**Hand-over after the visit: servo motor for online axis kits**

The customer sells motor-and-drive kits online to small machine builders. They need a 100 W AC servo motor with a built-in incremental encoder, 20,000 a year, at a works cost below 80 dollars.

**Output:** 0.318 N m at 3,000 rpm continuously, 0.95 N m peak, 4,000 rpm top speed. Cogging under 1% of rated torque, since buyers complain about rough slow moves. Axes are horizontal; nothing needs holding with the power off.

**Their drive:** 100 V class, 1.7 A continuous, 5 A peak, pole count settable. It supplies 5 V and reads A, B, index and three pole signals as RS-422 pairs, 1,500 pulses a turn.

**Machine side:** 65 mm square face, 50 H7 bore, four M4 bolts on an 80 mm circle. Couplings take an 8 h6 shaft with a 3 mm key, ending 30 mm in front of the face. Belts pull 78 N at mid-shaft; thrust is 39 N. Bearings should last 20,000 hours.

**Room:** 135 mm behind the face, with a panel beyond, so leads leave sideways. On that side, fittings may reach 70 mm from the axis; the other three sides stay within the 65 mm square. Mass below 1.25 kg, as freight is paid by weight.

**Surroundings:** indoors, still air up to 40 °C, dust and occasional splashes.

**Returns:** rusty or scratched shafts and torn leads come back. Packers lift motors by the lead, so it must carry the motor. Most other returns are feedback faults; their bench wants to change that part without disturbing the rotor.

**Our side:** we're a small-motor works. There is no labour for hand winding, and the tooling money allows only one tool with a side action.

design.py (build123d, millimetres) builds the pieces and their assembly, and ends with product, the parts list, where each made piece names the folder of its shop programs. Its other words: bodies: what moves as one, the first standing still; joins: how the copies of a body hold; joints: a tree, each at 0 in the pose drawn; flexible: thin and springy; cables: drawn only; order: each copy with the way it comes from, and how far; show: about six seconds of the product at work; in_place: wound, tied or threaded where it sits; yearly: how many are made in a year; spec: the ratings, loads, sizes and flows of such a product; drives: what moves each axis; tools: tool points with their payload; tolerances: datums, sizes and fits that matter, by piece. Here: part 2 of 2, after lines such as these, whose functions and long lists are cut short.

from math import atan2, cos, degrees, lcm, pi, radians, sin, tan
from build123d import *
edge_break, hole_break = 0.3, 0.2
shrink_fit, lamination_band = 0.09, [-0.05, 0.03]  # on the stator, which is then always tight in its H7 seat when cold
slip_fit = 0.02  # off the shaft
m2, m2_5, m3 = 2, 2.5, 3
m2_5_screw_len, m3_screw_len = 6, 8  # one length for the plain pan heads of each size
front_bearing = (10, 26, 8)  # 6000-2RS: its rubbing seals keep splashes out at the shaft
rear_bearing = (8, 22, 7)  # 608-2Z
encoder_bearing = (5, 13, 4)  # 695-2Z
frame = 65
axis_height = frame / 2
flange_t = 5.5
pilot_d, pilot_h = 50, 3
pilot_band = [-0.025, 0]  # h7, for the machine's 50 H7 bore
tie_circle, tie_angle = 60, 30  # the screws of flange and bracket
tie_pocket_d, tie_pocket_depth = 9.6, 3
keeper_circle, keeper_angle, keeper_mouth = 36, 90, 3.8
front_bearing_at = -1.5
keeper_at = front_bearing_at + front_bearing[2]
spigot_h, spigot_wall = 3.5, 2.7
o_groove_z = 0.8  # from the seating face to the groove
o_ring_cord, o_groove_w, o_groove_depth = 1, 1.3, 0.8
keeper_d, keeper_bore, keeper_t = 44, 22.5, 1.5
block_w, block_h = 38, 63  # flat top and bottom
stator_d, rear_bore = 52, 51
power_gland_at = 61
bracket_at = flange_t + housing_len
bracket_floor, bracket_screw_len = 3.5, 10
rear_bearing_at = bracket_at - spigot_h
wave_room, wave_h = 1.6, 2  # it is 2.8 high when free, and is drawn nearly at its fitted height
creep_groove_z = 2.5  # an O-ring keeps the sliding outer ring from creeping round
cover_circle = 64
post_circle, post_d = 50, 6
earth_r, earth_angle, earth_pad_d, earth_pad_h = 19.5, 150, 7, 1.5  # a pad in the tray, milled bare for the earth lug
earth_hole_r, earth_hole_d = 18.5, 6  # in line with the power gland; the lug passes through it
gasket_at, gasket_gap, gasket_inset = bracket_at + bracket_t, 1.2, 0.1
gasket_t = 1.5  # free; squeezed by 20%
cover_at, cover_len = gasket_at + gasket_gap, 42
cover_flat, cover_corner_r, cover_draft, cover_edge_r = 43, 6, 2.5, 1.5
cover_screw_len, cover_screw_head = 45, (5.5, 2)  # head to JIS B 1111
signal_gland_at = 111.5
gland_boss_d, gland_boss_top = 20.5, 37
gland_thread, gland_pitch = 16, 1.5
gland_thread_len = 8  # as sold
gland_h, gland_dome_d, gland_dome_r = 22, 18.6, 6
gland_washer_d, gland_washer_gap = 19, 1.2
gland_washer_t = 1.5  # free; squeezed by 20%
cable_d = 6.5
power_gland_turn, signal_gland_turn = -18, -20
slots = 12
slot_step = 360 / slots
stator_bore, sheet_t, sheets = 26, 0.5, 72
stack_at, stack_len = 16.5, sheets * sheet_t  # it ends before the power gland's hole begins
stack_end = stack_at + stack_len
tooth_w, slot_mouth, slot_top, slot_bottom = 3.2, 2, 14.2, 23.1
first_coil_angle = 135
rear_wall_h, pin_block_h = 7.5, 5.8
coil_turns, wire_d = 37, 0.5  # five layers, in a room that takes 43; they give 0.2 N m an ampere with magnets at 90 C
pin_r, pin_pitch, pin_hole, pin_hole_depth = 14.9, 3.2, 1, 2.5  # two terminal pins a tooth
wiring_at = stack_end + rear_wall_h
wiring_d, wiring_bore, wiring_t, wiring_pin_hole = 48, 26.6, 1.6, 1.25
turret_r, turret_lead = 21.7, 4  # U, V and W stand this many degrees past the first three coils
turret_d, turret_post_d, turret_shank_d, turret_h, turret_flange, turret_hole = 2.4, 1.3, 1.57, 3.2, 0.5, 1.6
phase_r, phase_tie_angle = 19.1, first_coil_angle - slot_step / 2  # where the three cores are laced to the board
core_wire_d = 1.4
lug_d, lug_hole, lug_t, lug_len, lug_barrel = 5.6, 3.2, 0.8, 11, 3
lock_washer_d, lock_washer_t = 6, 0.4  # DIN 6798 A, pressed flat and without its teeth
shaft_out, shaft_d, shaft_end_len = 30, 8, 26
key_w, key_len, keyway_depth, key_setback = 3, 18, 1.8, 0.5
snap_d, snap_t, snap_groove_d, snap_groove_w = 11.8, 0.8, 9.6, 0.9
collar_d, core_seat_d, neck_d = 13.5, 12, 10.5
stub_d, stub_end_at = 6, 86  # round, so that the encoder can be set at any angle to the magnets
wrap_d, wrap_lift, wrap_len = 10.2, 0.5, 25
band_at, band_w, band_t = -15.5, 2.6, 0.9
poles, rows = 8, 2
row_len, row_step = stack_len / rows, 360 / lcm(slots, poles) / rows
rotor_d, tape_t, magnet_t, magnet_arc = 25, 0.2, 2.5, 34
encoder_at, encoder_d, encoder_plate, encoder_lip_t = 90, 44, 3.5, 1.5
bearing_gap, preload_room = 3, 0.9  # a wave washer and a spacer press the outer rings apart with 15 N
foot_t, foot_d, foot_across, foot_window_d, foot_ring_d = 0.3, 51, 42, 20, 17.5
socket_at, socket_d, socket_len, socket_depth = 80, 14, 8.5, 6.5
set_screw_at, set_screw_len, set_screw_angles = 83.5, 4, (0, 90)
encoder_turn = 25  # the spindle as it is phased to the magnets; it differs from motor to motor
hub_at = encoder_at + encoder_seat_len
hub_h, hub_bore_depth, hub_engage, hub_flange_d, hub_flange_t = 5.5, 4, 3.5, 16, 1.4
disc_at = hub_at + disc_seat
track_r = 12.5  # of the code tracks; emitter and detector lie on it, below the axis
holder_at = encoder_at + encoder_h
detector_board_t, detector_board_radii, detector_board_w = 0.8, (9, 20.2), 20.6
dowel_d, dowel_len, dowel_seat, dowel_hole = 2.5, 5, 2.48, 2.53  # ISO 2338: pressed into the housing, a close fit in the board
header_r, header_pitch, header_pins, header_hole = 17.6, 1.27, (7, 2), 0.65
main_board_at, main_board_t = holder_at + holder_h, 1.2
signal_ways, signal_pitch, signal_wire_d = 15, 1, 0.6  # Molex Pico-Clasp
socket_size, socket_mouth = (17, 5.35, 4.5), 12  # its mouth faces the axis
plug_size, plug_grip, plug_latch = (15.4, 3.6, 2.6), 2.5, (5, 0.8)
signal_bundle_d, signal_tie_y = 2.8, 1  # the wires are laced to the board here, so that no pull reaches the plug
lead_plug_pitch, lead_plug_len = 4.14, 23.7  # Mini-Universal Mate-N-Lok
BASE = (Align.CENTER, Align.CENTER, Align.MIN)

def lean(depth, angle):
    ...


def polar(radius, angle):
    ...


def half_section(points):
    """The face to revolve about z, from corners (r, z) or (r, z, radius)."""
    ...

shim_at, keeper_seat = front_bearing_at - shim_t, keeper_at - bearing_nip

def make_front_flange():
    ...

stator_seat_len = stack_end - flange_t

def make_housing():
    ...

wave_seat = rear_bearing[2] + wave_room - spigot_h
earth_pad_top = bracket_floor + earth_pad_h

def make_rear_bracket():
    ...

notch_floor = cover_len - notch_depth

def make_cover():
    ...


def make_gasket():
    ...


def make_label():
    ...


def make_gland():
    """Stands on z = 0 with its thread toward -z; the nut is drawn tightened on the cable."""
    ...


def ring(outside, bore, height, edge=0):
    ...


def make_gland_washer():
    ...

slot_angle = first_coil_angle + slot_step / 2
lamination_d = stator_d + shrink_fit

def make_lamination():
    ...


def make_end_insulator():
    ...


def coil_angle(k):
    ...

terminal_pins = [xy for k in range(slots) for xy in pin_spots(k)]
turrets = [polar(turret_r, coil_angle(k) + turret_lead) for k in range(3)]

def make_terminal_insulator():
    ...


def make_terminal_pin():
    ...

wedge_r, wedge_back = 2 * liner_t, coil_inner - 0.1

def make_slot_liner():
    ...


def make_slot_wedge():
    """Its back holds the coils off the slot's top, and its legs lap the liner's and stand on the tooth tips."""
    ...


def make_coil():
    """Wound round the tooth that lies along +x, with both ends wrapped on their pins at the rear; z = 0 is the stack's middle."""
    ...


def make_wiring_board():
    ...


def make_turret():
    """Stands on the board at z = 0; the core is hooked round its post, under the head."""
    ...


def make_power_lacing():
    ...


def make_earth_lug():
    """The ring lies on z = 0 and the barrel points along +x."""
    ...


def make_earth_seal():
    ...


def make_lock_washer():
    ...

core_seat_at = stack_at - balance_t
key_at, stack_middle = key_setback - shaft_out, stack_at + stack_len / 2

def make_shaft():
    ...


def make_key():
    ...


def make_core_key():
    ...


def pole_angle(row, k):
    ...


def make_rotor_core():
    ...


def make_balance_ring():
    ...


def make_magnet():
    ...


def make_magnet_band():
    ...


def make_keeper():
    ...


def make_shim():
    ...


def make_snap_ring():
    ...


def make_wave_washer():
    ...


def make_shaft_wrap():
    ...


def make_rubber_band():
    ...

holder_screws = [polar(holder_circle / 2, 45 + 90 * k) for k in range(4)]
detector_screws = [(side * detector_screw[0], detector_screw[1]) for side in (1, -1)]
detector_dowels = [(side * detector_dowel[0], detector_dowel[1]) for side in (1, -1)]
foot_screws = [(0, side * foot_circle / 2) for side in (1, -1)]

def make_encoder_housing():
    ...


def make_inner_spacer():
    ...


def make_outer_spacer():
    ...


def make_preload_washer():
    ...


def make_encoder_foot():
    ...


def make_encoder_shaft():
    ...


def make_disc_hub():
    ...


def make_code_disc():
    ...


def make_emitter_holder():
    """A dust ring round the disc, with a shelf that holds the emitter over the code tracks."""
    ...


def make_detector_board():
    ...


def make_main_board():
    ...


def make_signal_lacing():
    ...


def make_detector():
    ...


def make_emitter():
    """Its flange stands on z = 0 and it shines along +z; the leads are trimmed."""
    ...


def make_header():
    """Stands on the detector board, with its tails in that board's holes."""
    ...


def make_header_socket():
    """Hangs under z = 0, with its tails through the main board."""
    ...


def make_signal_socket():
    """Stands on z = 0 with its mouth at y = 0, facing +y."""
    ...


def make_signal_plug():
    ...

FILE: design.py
def lead_plug_size(across, high):
    return across * lead_plug_pitch + 1.5, high * lead_plug_pitch + 1.5


def lead_plug(across, high):
    """Lies on z = 0; the cable enters at y = 0 and the contacts face -y."""
    width, height = lead_plug_size(across, high)
    with BuildPart() as plug:
        Box(width, lead_plug_len * 0.6, height, align=(Align.CENTER, Align.MAX, Align.MIN))
        with BuildSketch(Plane.XZ.offset(lead_plug_len * 0.6)):
            with Locations((0, height / 2)):
                with GridLocations(lead_plug_pitch, lead_plug_pitch, across, high):
                    RectangleRounded(3.6, 3.6, 0.8)
                    Circle(1, mode=Mode.SUBTRACT)
        extrude(amount=lead_plug_len * 0.4)
        with BuildSketch(Plane.YZ):  # latch, which also keys it
            Polygon((-4, height), (-4, height + 2.5), (-16, height + 2.5), (-17.5, height + 1.2), (-7, height + 1.2), (-7, height), align=None)
        extrude(amount=1.7, both=True)
    return plug.part


def make_power_plug():
    return lead_plug(2, 2)


def make_encoder_plug():
    return lead_plug(5, 3)


# ---------------------------------------------------------------- standard parts

pan_heads = {m2: (4, 1.6), m2_5: (5, 2.1), m3: (5.6, 2.4)}  # ISO 7045: across, high


def shank(d, length):
    return [(0, -length), (0.38 * d, -length), (d / 2, 0.12 * d - length), (d / 2, 0)]


def pan_screw(d, length, head=None):
    across, high = head or pan_heads[d]
    with BuildPart() as screw:
        revolve(half_section([*shank(d, length), (across / 2, 0), (across / 2, high, high * 0.55), (0, high)]), Axis.Z)
        for plane in (Plane.XZ, Plane.YZ):  # cross recess
            with BuildSketch(plane):
                Polygon((-0.55 * d, high), (-0.12 * d, high * 0.25), (0.12 * d, high * 0.25), (0.55 * d, high), align=None)
            extrude(amount=0.11 * d, both=True, mode=Mode.SUBTRACT)
    return screw.part


def button_screw(length):
    across, high = 5.7, 1.65  # ISO 7380 M3
    with BuildPart() as screw:
        revolve(half_section([*shank(m3, length), (across / 2, 0), (across / 2, 0.4), (1.3, high), (0, high)]), Axis.Z)
        with BuildSketch(Plane.XY.offset(high)):
            RegularPolygon(1, 6, major_radius=False)
        extrude(amount=-1.1, mode=Mode.SUBTRACT)
    return screw.part


def make_dowel():
    with BuildPart() as dowel:
        Cylinder(dowel_d / 2, dowel_len, align=BASE)
        chamfer(dowel.edges().filter_by(GeomType.CIRCLE), hole_break)
    return dowel.part


def make_set_screw():
    with BuildPart() as screw:
        revolve(half_section([*shank(m3, set_screw_len), (0, 0)]), Axis.Z)
        with BuildSketch():
            RegularPolygon(0.75, 6, major_radius=False)
        extrude(amount=-1.2, mode=Mode.SUBTRACT)
    return screw.part


def inner_ring(bearing):
    bore, outside, width = bearing
    return ring(bore + 0.32 * (outside - bore), bore, width)


def outer_ring(bearing):
    """With its balls and its shields or seals; the seals' rubbing lips aren't drawn."""
    bore, outside, width = bearing
    with BuildPart() as piece:
        Cylinder(outside / 2, width, align=BASE)
        chamfer(piece.edges().filter_by(GeomType.CIRCLE), edge_break)
        Hole((bore + 0.32 * (outside - bore)) / 2 + 0.3)
    return piece.part


def o_ring(bore):
    with BuildPart() as piece:
        Torus((bore - o_ring_cord) / 2, o_ring_cord / 2)
    return piece.part


# ---------------------------------------------------------------- assembly

motor = Plane((0, 0, axis_height), x_dir=(-1, 0, 0), z_dir=(0, 1, 0)).location
FLIP, UPRIGHT = Rot(0, 180, 0), Rot(-90, 0, 0)


def at(station, x=0, y=0, turn=0):
    return motor * Location((x, y, station), (0, 0, turn))


def around(station, circle, count, angle):
    return [at(station, *polar(circle / 2, angle + k * 360 / count)) for k in range(count)]


def spot(x, y, station):
    return [-x, station, axis_height + y]


def way(x, y, z):
    return [-x, z, y]


power_gland_y, signal_gland_y = block_h / 2 + gland_washer_gap, gland_boss_top + gland_washer_gap
washer_sink = (gland_washer_gap + gland_washer_t) / 2  # from the gland's shoulder to the far face of its free washer
signal_at = main_board_at + main_board_t + socket_size[2] / 2
wiring_top, lug_at = wiring_at + wiring_t, bracket_at + earth_pad_top
lug_x, lug_y = polar(earth_r, earth_angle)
lug_turn = degrees(atan2(earth_hole_r - lug_y, -lug_x))  # its barrel points at the hole
bearing_stations = (encoder_at, hub_at - encoder_bearing[2])
spacer_at = encoder_at + encoder_bearing[2]
power_plug_spot, encoder_plug_spot = (-112, -42), (-145, -32)

if __name__ == "__main__":
    lamination, liner, wedge, coil = make_lamination(), make_slot_liner(), make_slot_wedge(), make_coil()
    terminal_pin, turret, core, dowel, set_screw = make_terminal_pin(), make_turret(), make_rotor_core(), make_dowel(), make_set_screw()
    magnet, balance_ring, gland, gland_washer = make_magnet(), make_balance_ring(), make_gland(), make_gland_washer()
    encoder_inner, encoder_outer = inner_ring(encoder_bearing), outer_ring(encoder_bearing)
    m2_5_screw, m3_screw, keeper_screw = pan_screw(m2_5, m2_5_screw_len), pan_screw(m3, m3_screw_len), button_screw(6)
    bracket_screw, cover_screw = pan_screw(m3, bracket_screw_len), pan_screw(m3, cover_screw_len, cover_screw_head)
    board_screw, detector_board_screw = pan_screw(m2, 14), pan_screw(m2, 4)
    in_slot = [at(stack_middle, turn=slot_angle + k * slot_step - 90) for k in range(slots)]
    label_z = cover_len / 2 + 1

    assembly = Compound(children=[
        at(flange_t) * make_housing(),  # Housing-1
        at(0) * make_front_flange(),  # Front flange-1
        at(bracket_at) * make_rear_bracket(),  # Rear bracket-1
        at(gasket_at + (gasket_gap - gasket_t) / 2) * make_gasket(),  # Gasket-1
        at(cover_at) * make_cover(),  # Cover-1
        at(cover_at + label_z, lean(label_z, cover_draft) - frame / 2) * Rot(0, cover_draft - 90, 0) * make_label(),  # Label-1
        *[place * FLIP * Rot(0, 0, 15) * m3_screw for place in around(tie_pocket_depth, tie_circle, 4, tie_angle)],  # Flange screw
        *[place * bracket_screw for place in around(bracket_at + bracket_floor, tie_circle, 4, tie_angle)],  # Bracket screw
        *[place * cover_screw for place in around(cover_at + notch_floor, cover_circle, 4, 45)],  # Cover screw
        at(flange_t + o_groove_z + o_groove_w / 2) * o_ring(stator_d),  # Front O-ring-1
        at(bracket_at - o_groove_z - o_groove_w / 2) * o_ring(rear_bore),  # Rear O-ring-1
        at(rear_bearing_at + creep_groove_z + o_groove_w / 2) * o_ring(rear_bearing[1] + 2 * o_ring_cord),  # Bearing O-ring-1
        at(power_gland_at, 0, power_gland_y - washer_sink) * UPRIGHT * gland_washer,  # Gland washer-1
        at(signal_gland_at, 0, signal_gland_y - washer_sink) * UPRIGHT * gland_washer,  # Gland washer-2
        at(power_gland_at, 0, power_gland_y) * UPRIGHT * Rot(0, 0, power_gland_turn) * gland,  # Gland-1
        at(signal_gland_at, 0, signal_gland_y) * UPRIGHT * Rot(0, 0, signal_gland_turn) * gland,  # Gland-2

        *[at(stack_at + k * sheet_t) * lamination for k in range(sheets)],  # Lamination
        at(stack_at, turn=2 * first_coil_angle - 180) * FLIP * make_end_insulator(),  # End insulator-1
        at(stack_end) * make_terminal_insulator(),  # Terminal insulator-1
        *[at(stack_end + pin_block_h - pin_hole_depth, *xy) * terminal_pin for xy in terminal_pins],  # Terminal pin
        *[place * Location((0, slot_bottom, 0), (90, 0, 0)) * liner for place in in_slot],  # Slot liner
        *[place * Location((0, wedge_back, 0), (90, 0, 0)) * wedge for place in in_slot],  # Slot wedge
        *[at(stack_middle, turn=coil_angle(k)) * coil for k in range(slots)],  # Coil
        at(wiring_at) * make_wiring_board(),  # Wiring board-1
        *[at(wiring_top, *xy) * turret for xy in turrets],  # Phase terminal
        at(wiring_top, *polar(phase_r, phase_tie_angle), phase_tie_angle) * make_power_lacing(),  # Power lacing-1
        at(bracket_at, 0, earth_hole_r) * make_earth_seal(),  # Earth seal-1
        at(lug_at, lug_x, lug_y, lug_turn) * make_earth_lug(),  # Earth lug-1
        at(lug_at + lug_t, lug_x, lug_y) * make_lock_washer(),  # Lock washer-1
        at(lug_at + lug_t + lock_washer_t, lug_x, lug_y) * m3_screw,  # Earth screw-1

        at(0) * make_shaft(),  # Shaft-1
        at(key_at + key_len / 2, 0, shaft_d / 2 - keyway_depth) * UPRIGHT * make_key(),  # Key-1
        at(-shaft_out) * make_shaft_wrap(),  # Shaft wrap-1
        at(band_at, 0, wrap_lift) * make_rubber_band(),  # Rubber band-1
        at(stack_middle, 0, core_seat_d / 2 - keyway_depth) * UPRIGHT * make_core_key(),  # Core key-1
        at(stack_at) * core,  # Rotor core-1
        at(stack_end) * FLIP * core,  # Rotor core-2
        *[at(station) * balance_ring for station in (core_seat_at, stack_end)],  # Balance ring
        *[at(stack_at + row * row_len, turn=pole_angle(row, k) - magnet_arc / 2) * magnet for row in range(rows) for k in range(poles)],  # Magnet
        at(stack_at) * make_magnet_band(),  # Magnet band-1
        at(front_bearing_at) * inner_ring(front_bearing),  # Front bearing inner ring-1
        at(front_bearing_at) * outer_ring(front_bearing),  # Front bearing outer ring-1
        at(shim_at) * make_shim(),  # Shim-1
        at(front_bearing_at - snap_t, turn=-75) * make_snap_ring(),  # Snap ring-1
        at(keeper_at) * make_keeper(),  # Keeper plate-1
        *[place * keeper_screw for place in around(keeper_at + keeper_t, keeper_circle, 3, keeper_angle)],  # Keeper screw
        at(rear_bearing_at) * inner_ring(rear_bearing),  # Rear bearing inner ring-1
        at(rear_bearing_at) * outer_ring(rear_bearing),  # Rear bearing outer ring-1
        at(bracket_at + wave_seat - wave_room / 2) * make_wave_washer(),  # Wave washer-1

        at(encoder_at) * make_encoder_housing(),  # Encoder housing-1
        *[at(station) * encoder_inner for station in bearing_stations],  # Encoder bearing inner ring
        *[at(station) * encoder_outer for station in bearing_stations],  # Encoder bearing outer ring
        at(spacer_at) * make_inner_spacer(),  # Inner spacer-1
        at(spacer_at + preload_room) * make_outer_spacer(),  # Outer spacer-1
        at(spacer_at + preload_room / 2) * make_preload_washer(),  # Preload washer-1
        at(encoder_at - foot_t) * make_encoder_foot(),  # Encoder foot-1
        *[at(encoder_at - foot_t, *xy) * FLIP * m2_5_screw for xy in foot_screws],  # Encoder screw
        *[place * m2_5_screw for place in around(encoder_at, post_circle, 2, 0)],  # Encoder screw
        at(hub_at + hub_h) * m2_5_screw,  # Hub screw-1
        at(socket_at, turn=encoder_turn) * make_encoder_shaft(),  # Encoder shaft-1
        *[at(set_screw_at, turn=encoder_turn + angle) * Location(((stub_d - slip_fit) / 2 + set_screw_len, 0, 0), (0, 90, 0)) * set_screw for angle in set_screw_angles],  # Set screw
        at(hub_at) * make_disc_hub(),  # Disc hub-1
        at(disc_at) * make_code_disc(),  # Code disc-1
        *[at(holder_at - encoder_plate, *xy) * dowel for xy in detector_dowels],  # Dowel
        at(holder_at) * make_detector_board(),  # Detector board-1
        at(holder_at + detector_board_t, 0, -track_r) * make_detector(),  # Photo detector-1
        *[at(holder_at + detector_board_t, *xy) * detector_board_screw for xy in detector_screws],  # Detector screw
        at(holder_at + detector_board_t, 0, -header_r) * make_header(),  # Stacking header-1
        at(main_board_at, 0, -header_r) * make_header_socket(),  # Header socket-1
        at(holder_at) * make_emitter_holder(),  # Emitter holder-1
        at(main_board_at, 0, -track_r) * FLIP * make_emitter(),  # Emitter-1
        at(main_board_at) * make_main_board(),  # Main board-1
        *[at(main_board_at + main_board_t, *xy) * board_screw for xy in holder_screws],  # Board screw
        at(main_board_at + main_board_t, 0, socket_mouth, 180) * make_signal_socket(),  # Signal socket-1
        at(signal_at, 0, socket_mouth, 180) * make_signal_plug(),  # Signal plug-1
        at(main_board_at + main_board_t, 0, signal_tie_y) * make_signal_lacing(),  # Signal lacing-1
        Location((*power_plug_spot, 0)) * make_power_plug(),  # Power plug-1
        Location((*encoder_plug_spot, 0)) * make_encoder_plug(),  # Encoder plug-1
    ])


# ---------------------------------------------------------------- product

def copies(name, count):
    return [f"{name}-{k + 1}" for k in range(count)]


def put(names, direction, travel):
    return {"put": [names] if isinstance(names, str) else names, "from": direction, "travel": travel}


def made(folder, material, finish):
    return {"folder": folder, "material": material, "finish": finish}


def unit(name, material, finish, grams, **more):
    return {"bought": name, "material": material, "finish": finish, "grams": grams, **more}


FRONT, REAR, UP = [0, -1, 0], [0, 1, 0], [0, 0, 1]
BLACK, YELLOW_ZINC = "#16181c paint", "#b99a52 zinc steel"


def screw(size):
    return {"bought": size, "finish": YELLOW_ZINC}


def special_screw(name, length, grams, finish=YELLOW_ZINC):
    return unit(name, "steel", finish, grams, threads=[{"male": True, "d": m3, "pitch": 0.5, "from": [0, 0, 0], "to": [0, 0, -length]}])


def run(d, finish, *points):
    """A cable on the frame, through (place, direction) pairs."""
    return {"d": d, "finish": finish, "through": [["frame", place, direction] for place, direction in points]}


def round_board(radius, angle, station):
    """A cable's point on a circle about the axis, heading round it."""
    return spot(*polar(radius, angle), station), way(*polar(1, angle + 90), 0)


INWARD = way(0, -1, 0)
power_sheath_end, signal_sheath_end = 36, 38  # from the axis, inside each gland
phase_at = wiring_top + core_wire_d / 2
signal_loop_r, signal_loop_at = 9, main_board_at + main_board_t + 3.6  # 95 mm of free wire lie over the chips, so the plug goes in with the cover held aside
signal_tie_at = main_board_at + main_board_t + signal_bundle_d / 2
signal_wires = [k - (signal_ways - 1) / 2 for k in range(signal_ways)]
signal_colours = ["red", "black", "blue", "white", "yellow", "white", "green", "white", "purple", "white", "grey", "white", "orange", "white", "green"]

# Supply rails
#   Phases U, V, W: from the servo drive, 100 V class PWM on a 141 V bus, 1.7 A rated and 5 A peak, by the power plug
#     (9 A a contact) and three 0.5 mm2 cores, laced to the wiring board and hooked and soldered on its three turrets.
#     The board joins the twelve coils in star, four in series a phase.
#   Earth: the fourth core, from the power plug straight through a seal in the rear bracket to the lug on its bare pad.
#     Housing, stator and flange are earthed from there through their bare turned faces; the cover holds only the 5 V circuit.
#   5 V, 0.15 A: from the drive by the encoder plug and the signal plug to the main board; it feeds the emitter,
#     the comparators, the line drivers and, by the stacking header.
#   A, B, Z, U, V, W: six RS-422 pairs in the same shielded lead, back to the drive's encoder input.
#   There is no brake or fan. Fuses, current limit, overload trip and stop circuit are in the drive, which cuts
#     the three phases. About 24 W of loss at rated load leave by the fins and the flange; in still air at 40 C
#     the frame reaches about 95 C and the encoder's boards 105 C, for which their parts are rated.
cables = [
    run(cable_d, "black rubber",
        (spot(0, power_sheath_end, power_gland_at), UP), (spot(0, power_gland_y + gland_h + 16, power_gland_at), UP),
        ([-24, 50, 128], [-0.85, -0.5, 0]), ([-86, 8, 103], [-0.7, -0.6, -0.38]),
        ([-112, -10, 40], [0, 0.1, -1]), ([*power_plug_spot, lead_plug_size(2, 2)[1] / 2], FRONT)),
    run(cable_d, "black rubber",
        (spot(0, signal_sheath_end, signal_gland_at), UP), (spot(0, signal_gland_y + gland_h, signal_gland_at), UP),
        ([-9, 108, 111], [-0.68, -0.3, 0.67]), ([-48, 90, 120], [-0.8, -0.6, -0.1]),
        ([-88, 58, 109], [-0.63, -0.7, -0.32]), ([-119, 21, 92], [-0.6, -0.72, -0.34]), ([-145, 0, 45], [0, 0.1, -1]), ([*encoder_plug_spot, lead_plug_size(5, 3)[1] / 2], FRONT)),
    *[run(core_wire_d, f"{colour} plastic",
          (spot(-side * core_wire_d, power_sheath_end, power_gland_at - 0.5), INWARD),
          (spot(-side * core_wire_d, power_gland_y - gland_thread_len + 1, phase_at), INWARD),
          *[round_board(phase_r + side * core_wire_d, angle, phase_at) for angle in range(int(phase_tie_angle) - 5, int(coil_angle(k)) - 10, 15)],
          round_board(turret_r - turret_post_d / 2, coil_angle(k) + turret_lead, wiring_top + turret_h / 2))
      for k, (colour, side) in enumerate((("red", 1), ("white", 0), ("black", -1)))],
    run(core_wire_d, "green plastic",
        (spot(0, power_sheath_end, power_gland_at + 1.2), INWARD), (spot(0, power_gland_y - gland_thread_len, power_gland_at + 3.3), way(0, -1, 0.25)),
        (spot(0, earth_hole_r, bracket_at - spigot_h), REAR), (spot(0, earth_hole_r, bracket_at + bracket_floor - 0.5), REAR),
        *[(spot(lug_x + u, lug_y + v, lug_at + lug_barrel / 2 + 0.1), way(*polar(-1, lug_turn), 0))
          for u, v in (polar(lug_len + beyond, lug_turn) for beyond in (2, -1))]),
    run(signal_bundle_d, "grey plastic",  # the fifteen wires in their sleeve
        (spot(0, signal_sheath_end, signal_gland_at), INWARD), (spot(2.5, 26, signal_loop_at - 2.6), way(0.6, -1, 0.5)),
        (spot(13, 15, signal_loop_at), way(0.8, -1, 0)), (spot(2 * signal_loop_r, -signal_loop_r / 2, signal_loop_at), INWARD),
        (spot(signal_loop_r, -1.5 * signal_loop_r, signal_loop_at), way(-1, 0, 0)), (spot(0, -signal_loop_r / 2, signal_tie_at + 0.4), way(0, 1, -0.15)),
        (spot(0, signal_tie_y + 1, signal_tie_at), UP)),
    *[run(signal_wire_d, f"{colour} plastic",
          (spot(k * 0.15, signal_tie_y + 1, signal_tie_at + 0.7 * (n % 3 - 1)), way(k * 0.08, 1, 0)),
          (spot(k * signal_pitch, socket_mouth - plug_grip, signal_at), UP))
      for n, (k, colour) in enumerate(zip(signal_wires, signal_colours))],
]

laminations, coils, liners, wedges = copies("Lamination", sheets), copies("Coil", slots), copies("Slot liner", slots), copies("Slot wedge", slots)
magnets, cores, pins = copies("Magnet", rows * poles), copies("Rotor core", rows), copies("Terminal pin", 2 * slots)
phase_terminals, set_screws = copies("Phase terminal", 3), copies("Set screw", 2)
locked_screws = {
    "Housing-1": copies("Flange screw", 4) + copies("Bracket screw", 4),
    "Front flange-1": copies("Keeper screw", 3),
    "Rear bracket-1": copies("Cover screw", 4) + copies("Encoder screw", 4)[2:],
    "Encoder housing-1": copies("Encoder screw", 2) + copies("Detector screw", 2) + copies("Board screw", 4),
    "Encoder shaft-1": ["Hub screw-1", *set_screws],
}

product = {
    "name": "AC servo motor, 100 W, 65 mm flange, with incremental encoder",
    "yearly": 20000,
    "pieces": {
        "Housing": made("housing", "aluminium 6063-T6", "#16181c anodised aluminium"),
        "Front flange": {**made("front_flange", "aluminium A380", "aluminium"), "inside": BLACK},  # the cast rim is black too
        "Rear bracket": made("rear_bracket", "aluminium A380", BLACK),
        "Cover": made("cover", "aluminium A380", BLACK),
        "Gasket": made("gasket", "rubber NBR", "black rubber"),
        "Keeper plate": made("keeper_plate", "steel DC01", "zinc steel"),
        "Lamination": made("lamination", "electrical steel M400-50A", "grey steel"),
        "End insulator": made("end_insulator", "PBT-GF30 V0", "#e6e0cc plastic"),
        "Terminal insulator": made("terminal_insulator", "PBT-GF30 V0", "#e6e0cc plastic"),
        "Slot liner": made("slot_liner", "PET", "white plastic"),
        "Slot wedge": made("slot_wedge", "PET", "white plastic"),
        "Wiring board": made("wiring_board", "FR4", "green plastic"),
        "Shaft": made("shaft", "steel C45", "steel"),
        "Rotor core": made("rotor_core", "sintered steel", "grey steel"),
        "Balance ring": made("balance_ring", "brass C360", "brass"),
        "Encoder housing": made("encoder_housing", "aluminium A380", "aluminium"),
        "Encoder foot": {**made("encoder_foot", "stainless spring steel 301", "stainless steel"), "flexible": True},
        "Encoder shaft": made("encoder_shaft", "stainless steel 303", "stainless steel"),
        "Inner spacer": made("inner_spacer", "stainless steel 303", "stainless steel"),
        "Outer spacer": made("outer_spacer", "stainless steel 303", "stainless steel"),
        "Disc hub": made("disc_hub", "aluminium 6061-T6", "aluminium"),
        "Emitter holder": made("emitter_holder", "PBT-GF30", "black plastic"),
        "Detector board": made("detector_board", "FR4", "green plastic"),
        "Main board": made("main_board", "FR4", "green plastic"),
        "Coil": unit(f"enamelled copper magnet wire {wire_d} mm, class F, {coil_turns} turns", "copper", "copper", 6.3),  # drawn as one bundle
        "Magnet": unit(f"NdFeB arc magnet N35SH, R9.8 x R12.3 x {magnet_arc} degrees x {row_len:g}", "neodymium", "nickel", 2.2),
        "Magnet band": unit("resin-bonded glass banding tape 0.2 mm", "glass fibre tape", "#c9c08a plastic", 1.1),
        # The front bearing is ordered with two rubbing seals, as 6000-2RS
        "Front bearing inner ring": {"bought": "BEARING 6000"},
        "Front bearing outer ring": {"bought": "BEARING 6000", "finish": "blackened steel"},
        "Rear bearing inner ring": {"bought": "BEARING 608"},
        "Rear bearing outer ring": {"bought": "BEARING 608"},
        "Encoder bearing inner ring": {"bought": "BEARING 695"},
        "Encoder bearing outer ring": {"bought": "BEARING 695"},
        "Wave washer": unit("wave spring washer for 608 bearing, 21.6 x 16.8 x 0.3, 2.8 free, 60 N at 1.6", "spring steel", "blackened steel", 0.35, flexible=True),
        "Preload washer": unit("wave spring washer for 695 bearing, 12.8 x 10.6 x 0.15, 1.5 free, 15 N at 0.9", "spring steel", "blackened steel", 0.05, flexible=True),
        "Shim": unit("shim ring DIN 988 19 x 26 x 0.2", "steel", "steel", 0.4),
        "Snap ring": unit("snap ring SW 10 for shafts", "spring steel", "blackened steel", 0.2, flexible=True),
        "Key": unit("parallel key 3 x 3 x 18, round ends", "steel C45", "steel", 1.2),
        "Core key": unit("parallel key 3 x 3 x 28, round ends", "steel C45", "steel", 1.9),
        "Dowel": {"bought": "ISO2338 2.5x5"},
        "Terminal pin": unit("knurled bobbin terminal pin 1.02 x 7, tinned", "brass C260", "tin", 0.05),
        "Phase terminal": unit("turret solder terminal 2.4 x 3.2 for a 1.6 hole, tinned, 10 A", "brass C360", "tin", 0.1),
        "Power lacing": unit("polyester lacing cord 0.8 mm, class F", "polyester cord", "white plastic", 0.02, flexible=True),
        "Signal lacing": unit("polyester lacing cord 0.8 mm, class F", "polyester cord", "white plastic", 0.02, flexible=True),
        "Front O-ring": {"bought": "ORING 50x1"},
        "Rear O-ring": {"bought": "ORING 49x1"},
        "Bearing O-ring": {"bought": "ORING 22x1"},
        "Gland": unit("nylon cable gland M16 x 1.5, clamps 4 to 8 mm", "PA6", "black plastic", 6, threads=[
            {"male": True, "d": gland_thread, "pitch": gland_pitch, "from": [0, 0, 0], "to": [0, 0, -gland_thread_len]}]),
        "Gland washer": unit("sealing washer for M16 gland", "rubber NBR", "black rubber", 0.1),
        "Earth seal": unit("single-wire seal for a 6 mm hole, wire 1.2 to 1.6", "silicone", "black rubber", 0.1),
        "Earth lug": unit("crimp ring terminal 1.25-3", "copper", "tin", 0.6),
        "Lock washer": unit("serrated lock washer DIN 6798 A 3.2", "spring steel", "zinc steel", 0.05),
        "Code disc": unit("chrome-on-glass code disc 30 x 10 x 1, 1500 lines, index and 8-pole tracks with their complements", "glass", "clear", 1.6),
        "Photo detector": unit("twelve-channel photodiode array, six complementary pairs, with reticle and current amplifiers, 5 V, 200 kHz, -40 to 125 C", "epoxy", "dark grey plastic", 0.05),
        "Emitter": unit("collimated infrared LED for encoders, 3 mm, 870 nm, 20 mA, -40 to 125 C", "epoxy", "clear", 0.1),
        "Stacking header": unit("board stacking pin header 2 x 7, 1.27 mm, 1 A", "PA6", "black plastic", 0.3),
        "Header socket": unit("female header 2 x 7, 1.27 mm, 4.4 high, 1 A", "PA6", "black plastic", 0.3),
        "Signal socket": unit("Molex Pico-Clasp 202396-1507 socket, 15 ways, 1 A, 105 C", "PA6", "#e6e0cc plastic", 0.5),
        "Signal plug": unit("Molex Pico-Clasp 501330-1500 keyed plug with latch, 15 ways, 1 A, 105 C", "PBT", "white plastic", 0.3),
        "Power plug": unit("Mini-Universal Mate-N-Lok plug, 4 ways, 600 V 9 A", "PA6", "#e6e0cc plastic", 2),
        "Encoder plug": unit("Mini-Universal Mate-N-Lok plug, 15 ways", "PA6", "#e6e0cc plastic", 6),
        "Label": unit("self-adhesive polyester label 36 x 36, printed with the ratings and the hot-surface sign ISO 7010 W017", "PET", "white plastic", 0.2),
        "Shaft wrap": unit("clear film, wound on for shipping and taken off before use", "LDPE", "clear", 0.5, flexible=True),
        "Rubber band": unit("rubber band", "rubber NR", "#d9822b rubber", 0.1),
        "Flange screw": screw(f"ISO7045 M3x{m3_screw_len}"),
        # Its O-ring, which shuts the screw's hole, lies in the head and isn't drawn
        "Bracket screw": special_screw("self-sealing pan head screw M3 x 10, with an O-ring under its head", bracket_screw_len, 0.8),
        "Cover screw": special_screw("cross-recess pan head screw M3 x 45, black zinc", cover_screw_len, 2.3, "#26282b zinc steel"),
        "Earth screw": screw(f"ISO7045 M3x{m3_screw_len}"),
        "Keeper screw": {"bought": "ISO7380 M3x6"},
        "Encoder screw": {"bought": f"ISO7045 M2.5x{m2_5_screw_len}"},
        "Hub screw": {"bought": f"ISO7045 M2.5x{m2_5_screw_len}"},
        "Set screw": {"bought": "ISO4026 M3x4"},
        "Detector screw": {"bought": "ISO7045 M2x4"},
        "Board screw": {"bought": "ISO7045 M2x14"},
    },
    "bodies": {
        "frame": ["Housing-1"],
        "rotor": [
            "Shaft-1", "Key-1", "Shaft wrap-1", "Rubber band-1", "Core key-1", *cores, *copies("Balance ring", 2), *magnets, "Magnet band-1",
            "Front bearing inner ring-1", "Rear bearing inner ring-1", "Snap ring-1", "Encoder shaft-1", *set_screws,
            *copies("Encoder bearing inner ring", 2), "Inner spacer-1", "Disc hub-1", "Hub screw-1", "Code disc-1",
        ],
    },
    "joins": [
        *[[a, b, "glue"] for a, b in zip(laminations, laminations[1:])],  # bonding varnish
        *[[sheet, "Housing-1", "press"] for sheet in laminations],  # shrunk in with retaining compound for 150 C, which holds where a hot housing lets go
        ["End insulator-1", laminations[0], "glue"], ["Terminal insulator-1", laminations[-1], "glue"],  # impregnating varnish
        *[[piece, "Terminal insulator-1", "glue"] for piece in liners],
        *[[a, b, "glue"] for a, b in zip(wedges, liners)],
        *[[piece, "Terminal insulator-1", "tie"] for piece in coils],  # each is wound round its tooth, liners and both insulators
        *[[piece, "Terminal insulator-1", "press"] for piece in pins],
        *[[coils[k // 2], piece, "solder"] for k, piece in enumerate(pins)],
        *[[piece, "Wiring board-1", "solder"] for piece in pins + phase_terminals],
        ["Power lacing-1", "Wiring board-1", "tie"], ["Signal lacing-1", "Main board-1", "tie"],
        *[[piece, "Shaft-1", "glue"] for piece in (*cores, *copies("Balance ring", 2))],  # retaining compound for 150 C
        *[[piece, "Shaft-1", "press"] for piece in ("Front bearing inner ring-1", "Rear bearing inner ring-1", "Core key-1")],
        *[[piece, other, "glue"] for k, piece in enumerate(magnets) for other in (cores[k // poles], "Magnet band-1")],
        ["Snap ring-1", "Shaft-1", "snap"], ["Earth seal-1", "Rear bracket-1", "press"],
        ["Bearing O-ring-1", "Rear bearing outer ring-1", "press"],  # it only drags on the ring, which still slides endwise
        ["Shaft wrap-1", "Shaft-1", "linked"],  # a few loose turns of film, drawn as one sleeve
        ["Rubber band-1", "Shaft wrap-1", "tie"],
        *[[piece, "Encoder shaft-1", "press"] for piece in copies("Encoder bearing inner ring", 2)],
        *[[piece, "Encoder housing-1", "glue"] for piece in copies("Encoder bearing outer ring", 2)],  # it sets while the washer holds them apart
        *[[piece, "Encoder housing-1", "press"] for piece in copies("Dowel", 2)],
        ["Code disc-1", "Disc hub-1", "glue"], ["Disc hub-1", "Encoder shaft-1", "glue"],
        *[[piece, nut, "glue"] for nut, screws in locked_screws.items() for piece in screws],  # thread lock that a driver can undo
        *[[piece, "Detector board-1", "solder"] for piece in ("Photo detector-1", "Stacking header-1")],
        *[[piece, "Main board-1", "solder"] for piece in ("Header socket-1", "Emitter-1", "Signal socket-1")],
        ["Signal plug-1", "Signal socket-1", "press"], ["Stacking header-1", "Header socket-1", "press"],  # spring contacts, pulled by hand
        ["Label-1", "Cover-1", "glue"],
    ],
    "joints": [{"name": "shaft", "type": "hinge", "on": "frame", "moves": "rotor", "at": spot(0, 0, 0), "axis": FRONT}],
    "drives": [{"joint": "shaft", "by": ["Coil-1", "Magnet-1"], "rated": 0.318, "peak": 0.95, "speed": 4000 * 6, "brake": False}],

    "tools": [{"on": "Shaft-1", "at": spot(0, 0, shaft_end_len / 2 - shaft_out), "payload_kg": 7.95}],
    "cables": cables,
    "tolerances": {
        "Housing": {"features": [{"at": [stator_d / 2, 0, stator_seat_len / 2], "size": "H7"}]},
        "Front flange": {"features": [{"at": [0, 0, -pilot_h / 2], "d": pilot_d, "size": pilot_band}]},
        "Lamination": {"features": [{"at": [lamination_d / 2, 0, sheet_t / 2], "size": lamination_band}]},
    },
    "order": [
        {"put": ["Housing-1"]},
        {"group": "stator", "steps": [
            {"put": laminations[:1]},
            *[put(sheet, REAR, 5) for sheet in laminations[1:]],
            {"group": "terminals", "steps": [{"put": ["Terminal insulator-1"]}, put(pins, REAR, 10)]},
            put("@terminals", REAR, 10), put(liners, FRONT, 55), put("End insulator-1", FRONT, 10),
            {"put": coils, "in_place": "wound"},
            put(wedges, FRONT, 55),
            {"group": "wiring", "steps": [{"put": ["Wiring board-1"]}, put(phase_terminals, REAR, 10), {"put": ["Power lacing-1"], "in_place": "threaded"}]},
            put("@wiring", REAR, 10),
        ]},
        put("@stator", FRONT, 70),  # into the housing at 150 C, on a mandrel that is keyed in the slot mouth under the gland's hole; the mouth is then wiped
        put("Gland washer-1", UP, 10), put("Gland-1", UP, 15),  # then the cores are hooked on the turrets, soldered and laced down
        {"group": "bracket", "steps": [
            {"put": ["Rear bracket-1"]},
            put("Rear O-ring-1", FRONT, 10), put("Wave washer-1", FRONT, 15), put("Bearing O-ring-1", FRONT, 10),
        ]},
        put("@bracket", REAR, 20), put(copies("Bracket screw", 4), REAR, 30),  # the earth core is drawn through its hole, so no slack stays inside
        put("Earth seal-1", REAR, 15), put("Earth lug-1", REAR, 15), put("Lock washer-1", REAR, 15), put("Earth screw-1", REAR, 20),
        {"group": "rotor", "steps": [
            {"put": ["Shaft-1"]},
            put("Balance ring-1", REAR, 80), put("Core key-1", UP, 10), *[put(piece, REAR, 80) for piece in cores], put("Balance ring-2", REAR, 40),
            *[put(piece, way(*polar(1, pole_angle(*divmod(k, poles))), 0), 10) for k, piece in enumerate(magnets)],
            {"put": ["Magnet band-1"], "in_place": "wound"},
            put(["Rear bearing inner ring-1", "Rear bearing outer ring-1"], REAR, 25),
            put("Keeper plate-1", FRONT, 45),
            put(["Front bearing inner ring-1", "Front bearing outer ring-1"], FRONT, 45),
            put("Snap ring-1", FRONT, 35),
            {"group": "flange", "steps": [{"put": ["Front flange-1"]}, put("Front O-ring-1", REAR, 10), put("Shim-1", REAR, 15)]},
            put("@flange", FRONT, 45), put(copies("Keeper screw", 3), REAR, 90),
        ]},
        put("@rotor", FRONT, 90), put(copies("Flange screw", 4), FRONT, 50),  # on a guide, since the magnets pull sideways
        {"group": "encoder", "steps": [
            {"put": ["Encoder housing-1"]},
            put(copies("Dowel", 2), REAR, 10),
            put("Encoder foot-1", FRONT, 10), put(["Encoder screw-1", "Encoder screw-2"], FRONT, 10),
            put(["Encoder bearing inner ring-2", "Encoder bearing outer ring-2"], FRONT, 15),
            put(["Inner spacer-1", "Outer spacer-1"], FRONT, 12), put("Preload washer-1", FRONT, 12),
            # The front bearing is pressed on by its inner ring, with the shaft standing on its socket.
            {"group": "spindle", "steps": [
                {"put": ["Encoder shaft-1"]}, put(["Encoder bearing inner ring-1", "Encoder bearing outer ring-1"], REAR, 20),
            ]},
            # A hollow anvil backs the rear bearing's inner ring through the housing's lip, and its sprung pilot centres the spacer.
            put("@spindle", FRONT, 20), put("Disc hub-1", REAR, 20), put("Hub screw-1", REAR, 15),
            # The detector is bonded with its reticle set to the board's two dowel holes, within 0.02.
            {"group": "detector", "steps": [{"put": ["Detector board-1"]}, put("Photo detector-1", REAR, 5), put("Stacking header-1", REAR, 5)]},
            put("@detector", REAR, 10), put(copies("Detector screw", 2), REAR, 20),
            # The disc goes on the finished spindle, is pushed true by its tracks under a camera as it turns, and is bonded by UV light.
            put("Code disc-1", REAR, 20),
            put("Emitter holder-1", REAR, 20),
            {"group": "board", "steps": [
                {"put": ["Main board-1"]}, put("Signal socket-1", REAR, 5), put(["Header socket-1", "Emitter-1"], FRONT, 5),
                {"put": ["Signal lacing-1"], "in_place": "threaded"},
            ]},
            put("@board", REAR, 10), put(copies("Board screw", 4), REAR, 20),
        ]},
        # Phasing: direct current from U to V and W holds the rotor, the spindle is turned on the round stub to the edge of the U signal,
        # and both set screws are tightened. The foot's slots then trim the last degree against the induced voltage.
        put("@encoder", REAR, 15),
        *[put(piece, way(*polar(1, encoder_turn + angle), 0), 35) for piece, angle in zip(set_screws, set_screw_angles)],
        put(["Encoder screw-3", "Encoder screw-4"], REAR, 30),
        put("Gasket-1", REAR, 40),
        # The finished lead carries its gland, and its plug goes endwise through the tapped hole. With the cover held aside
        # the plug is latched and the wires are laced down; their loop lies behind the board as the cover closes.
        {"group": "cover", "steps": [{"put": ["Cover-1"]}, put("Gland washer-2", UP, 10), put("Gland-2", UP, 15)]},
        put("Signal plug-1", INWARD, 5),
        put("@cover", REAR, 45), put(copies("Cover screw", 4), REAR, 55),
        put("Label-1", [1, 0, 0], 10), put("Key-1", UP, 35),
        {"put": ["Shaft wrap-1"], "in_place": "wound"}, put("Rubber band-1", FRONT, 20),
        put(["Power plug-1", "Encoder plug-1"], FRONT, 10),
    ],
    "show": [
        {"move": {"shaft": 90}, "seconds": 0.7}, {"move": {"shaft": 180}, "seconds": 0.7}, {"move": {"shaft": -180}, "seconds": 1.3},
        {"move": {"shaft": 0}, "seconds": 0.8}, {"move": {"shaft": 1440}, "seconds": 2.5, "steady": True},
    ],
    "spec": {
        "grams": 1100,
        "volts": 100,  # the drive's class; the winding asks 70 V between lines at top speed and peak torque
        "watts": 100,  # at the shaft
        "mates": [["Front flange-1", "PCD 80"]],
        "loads": [
            {"on": "Shaft-1", "newtons": 78, "way": [0, 0, -1], "at": spot(0, 0, shaft_end_len / 2 - shaft_out)},
            {"on": "Shaft-1", "newtons": 39, "way": REAR, "at": spot(0, 0, -shaft_out)},
            {"joint": "shaft", "newton_metres": 0.95},
        ],
    },
}
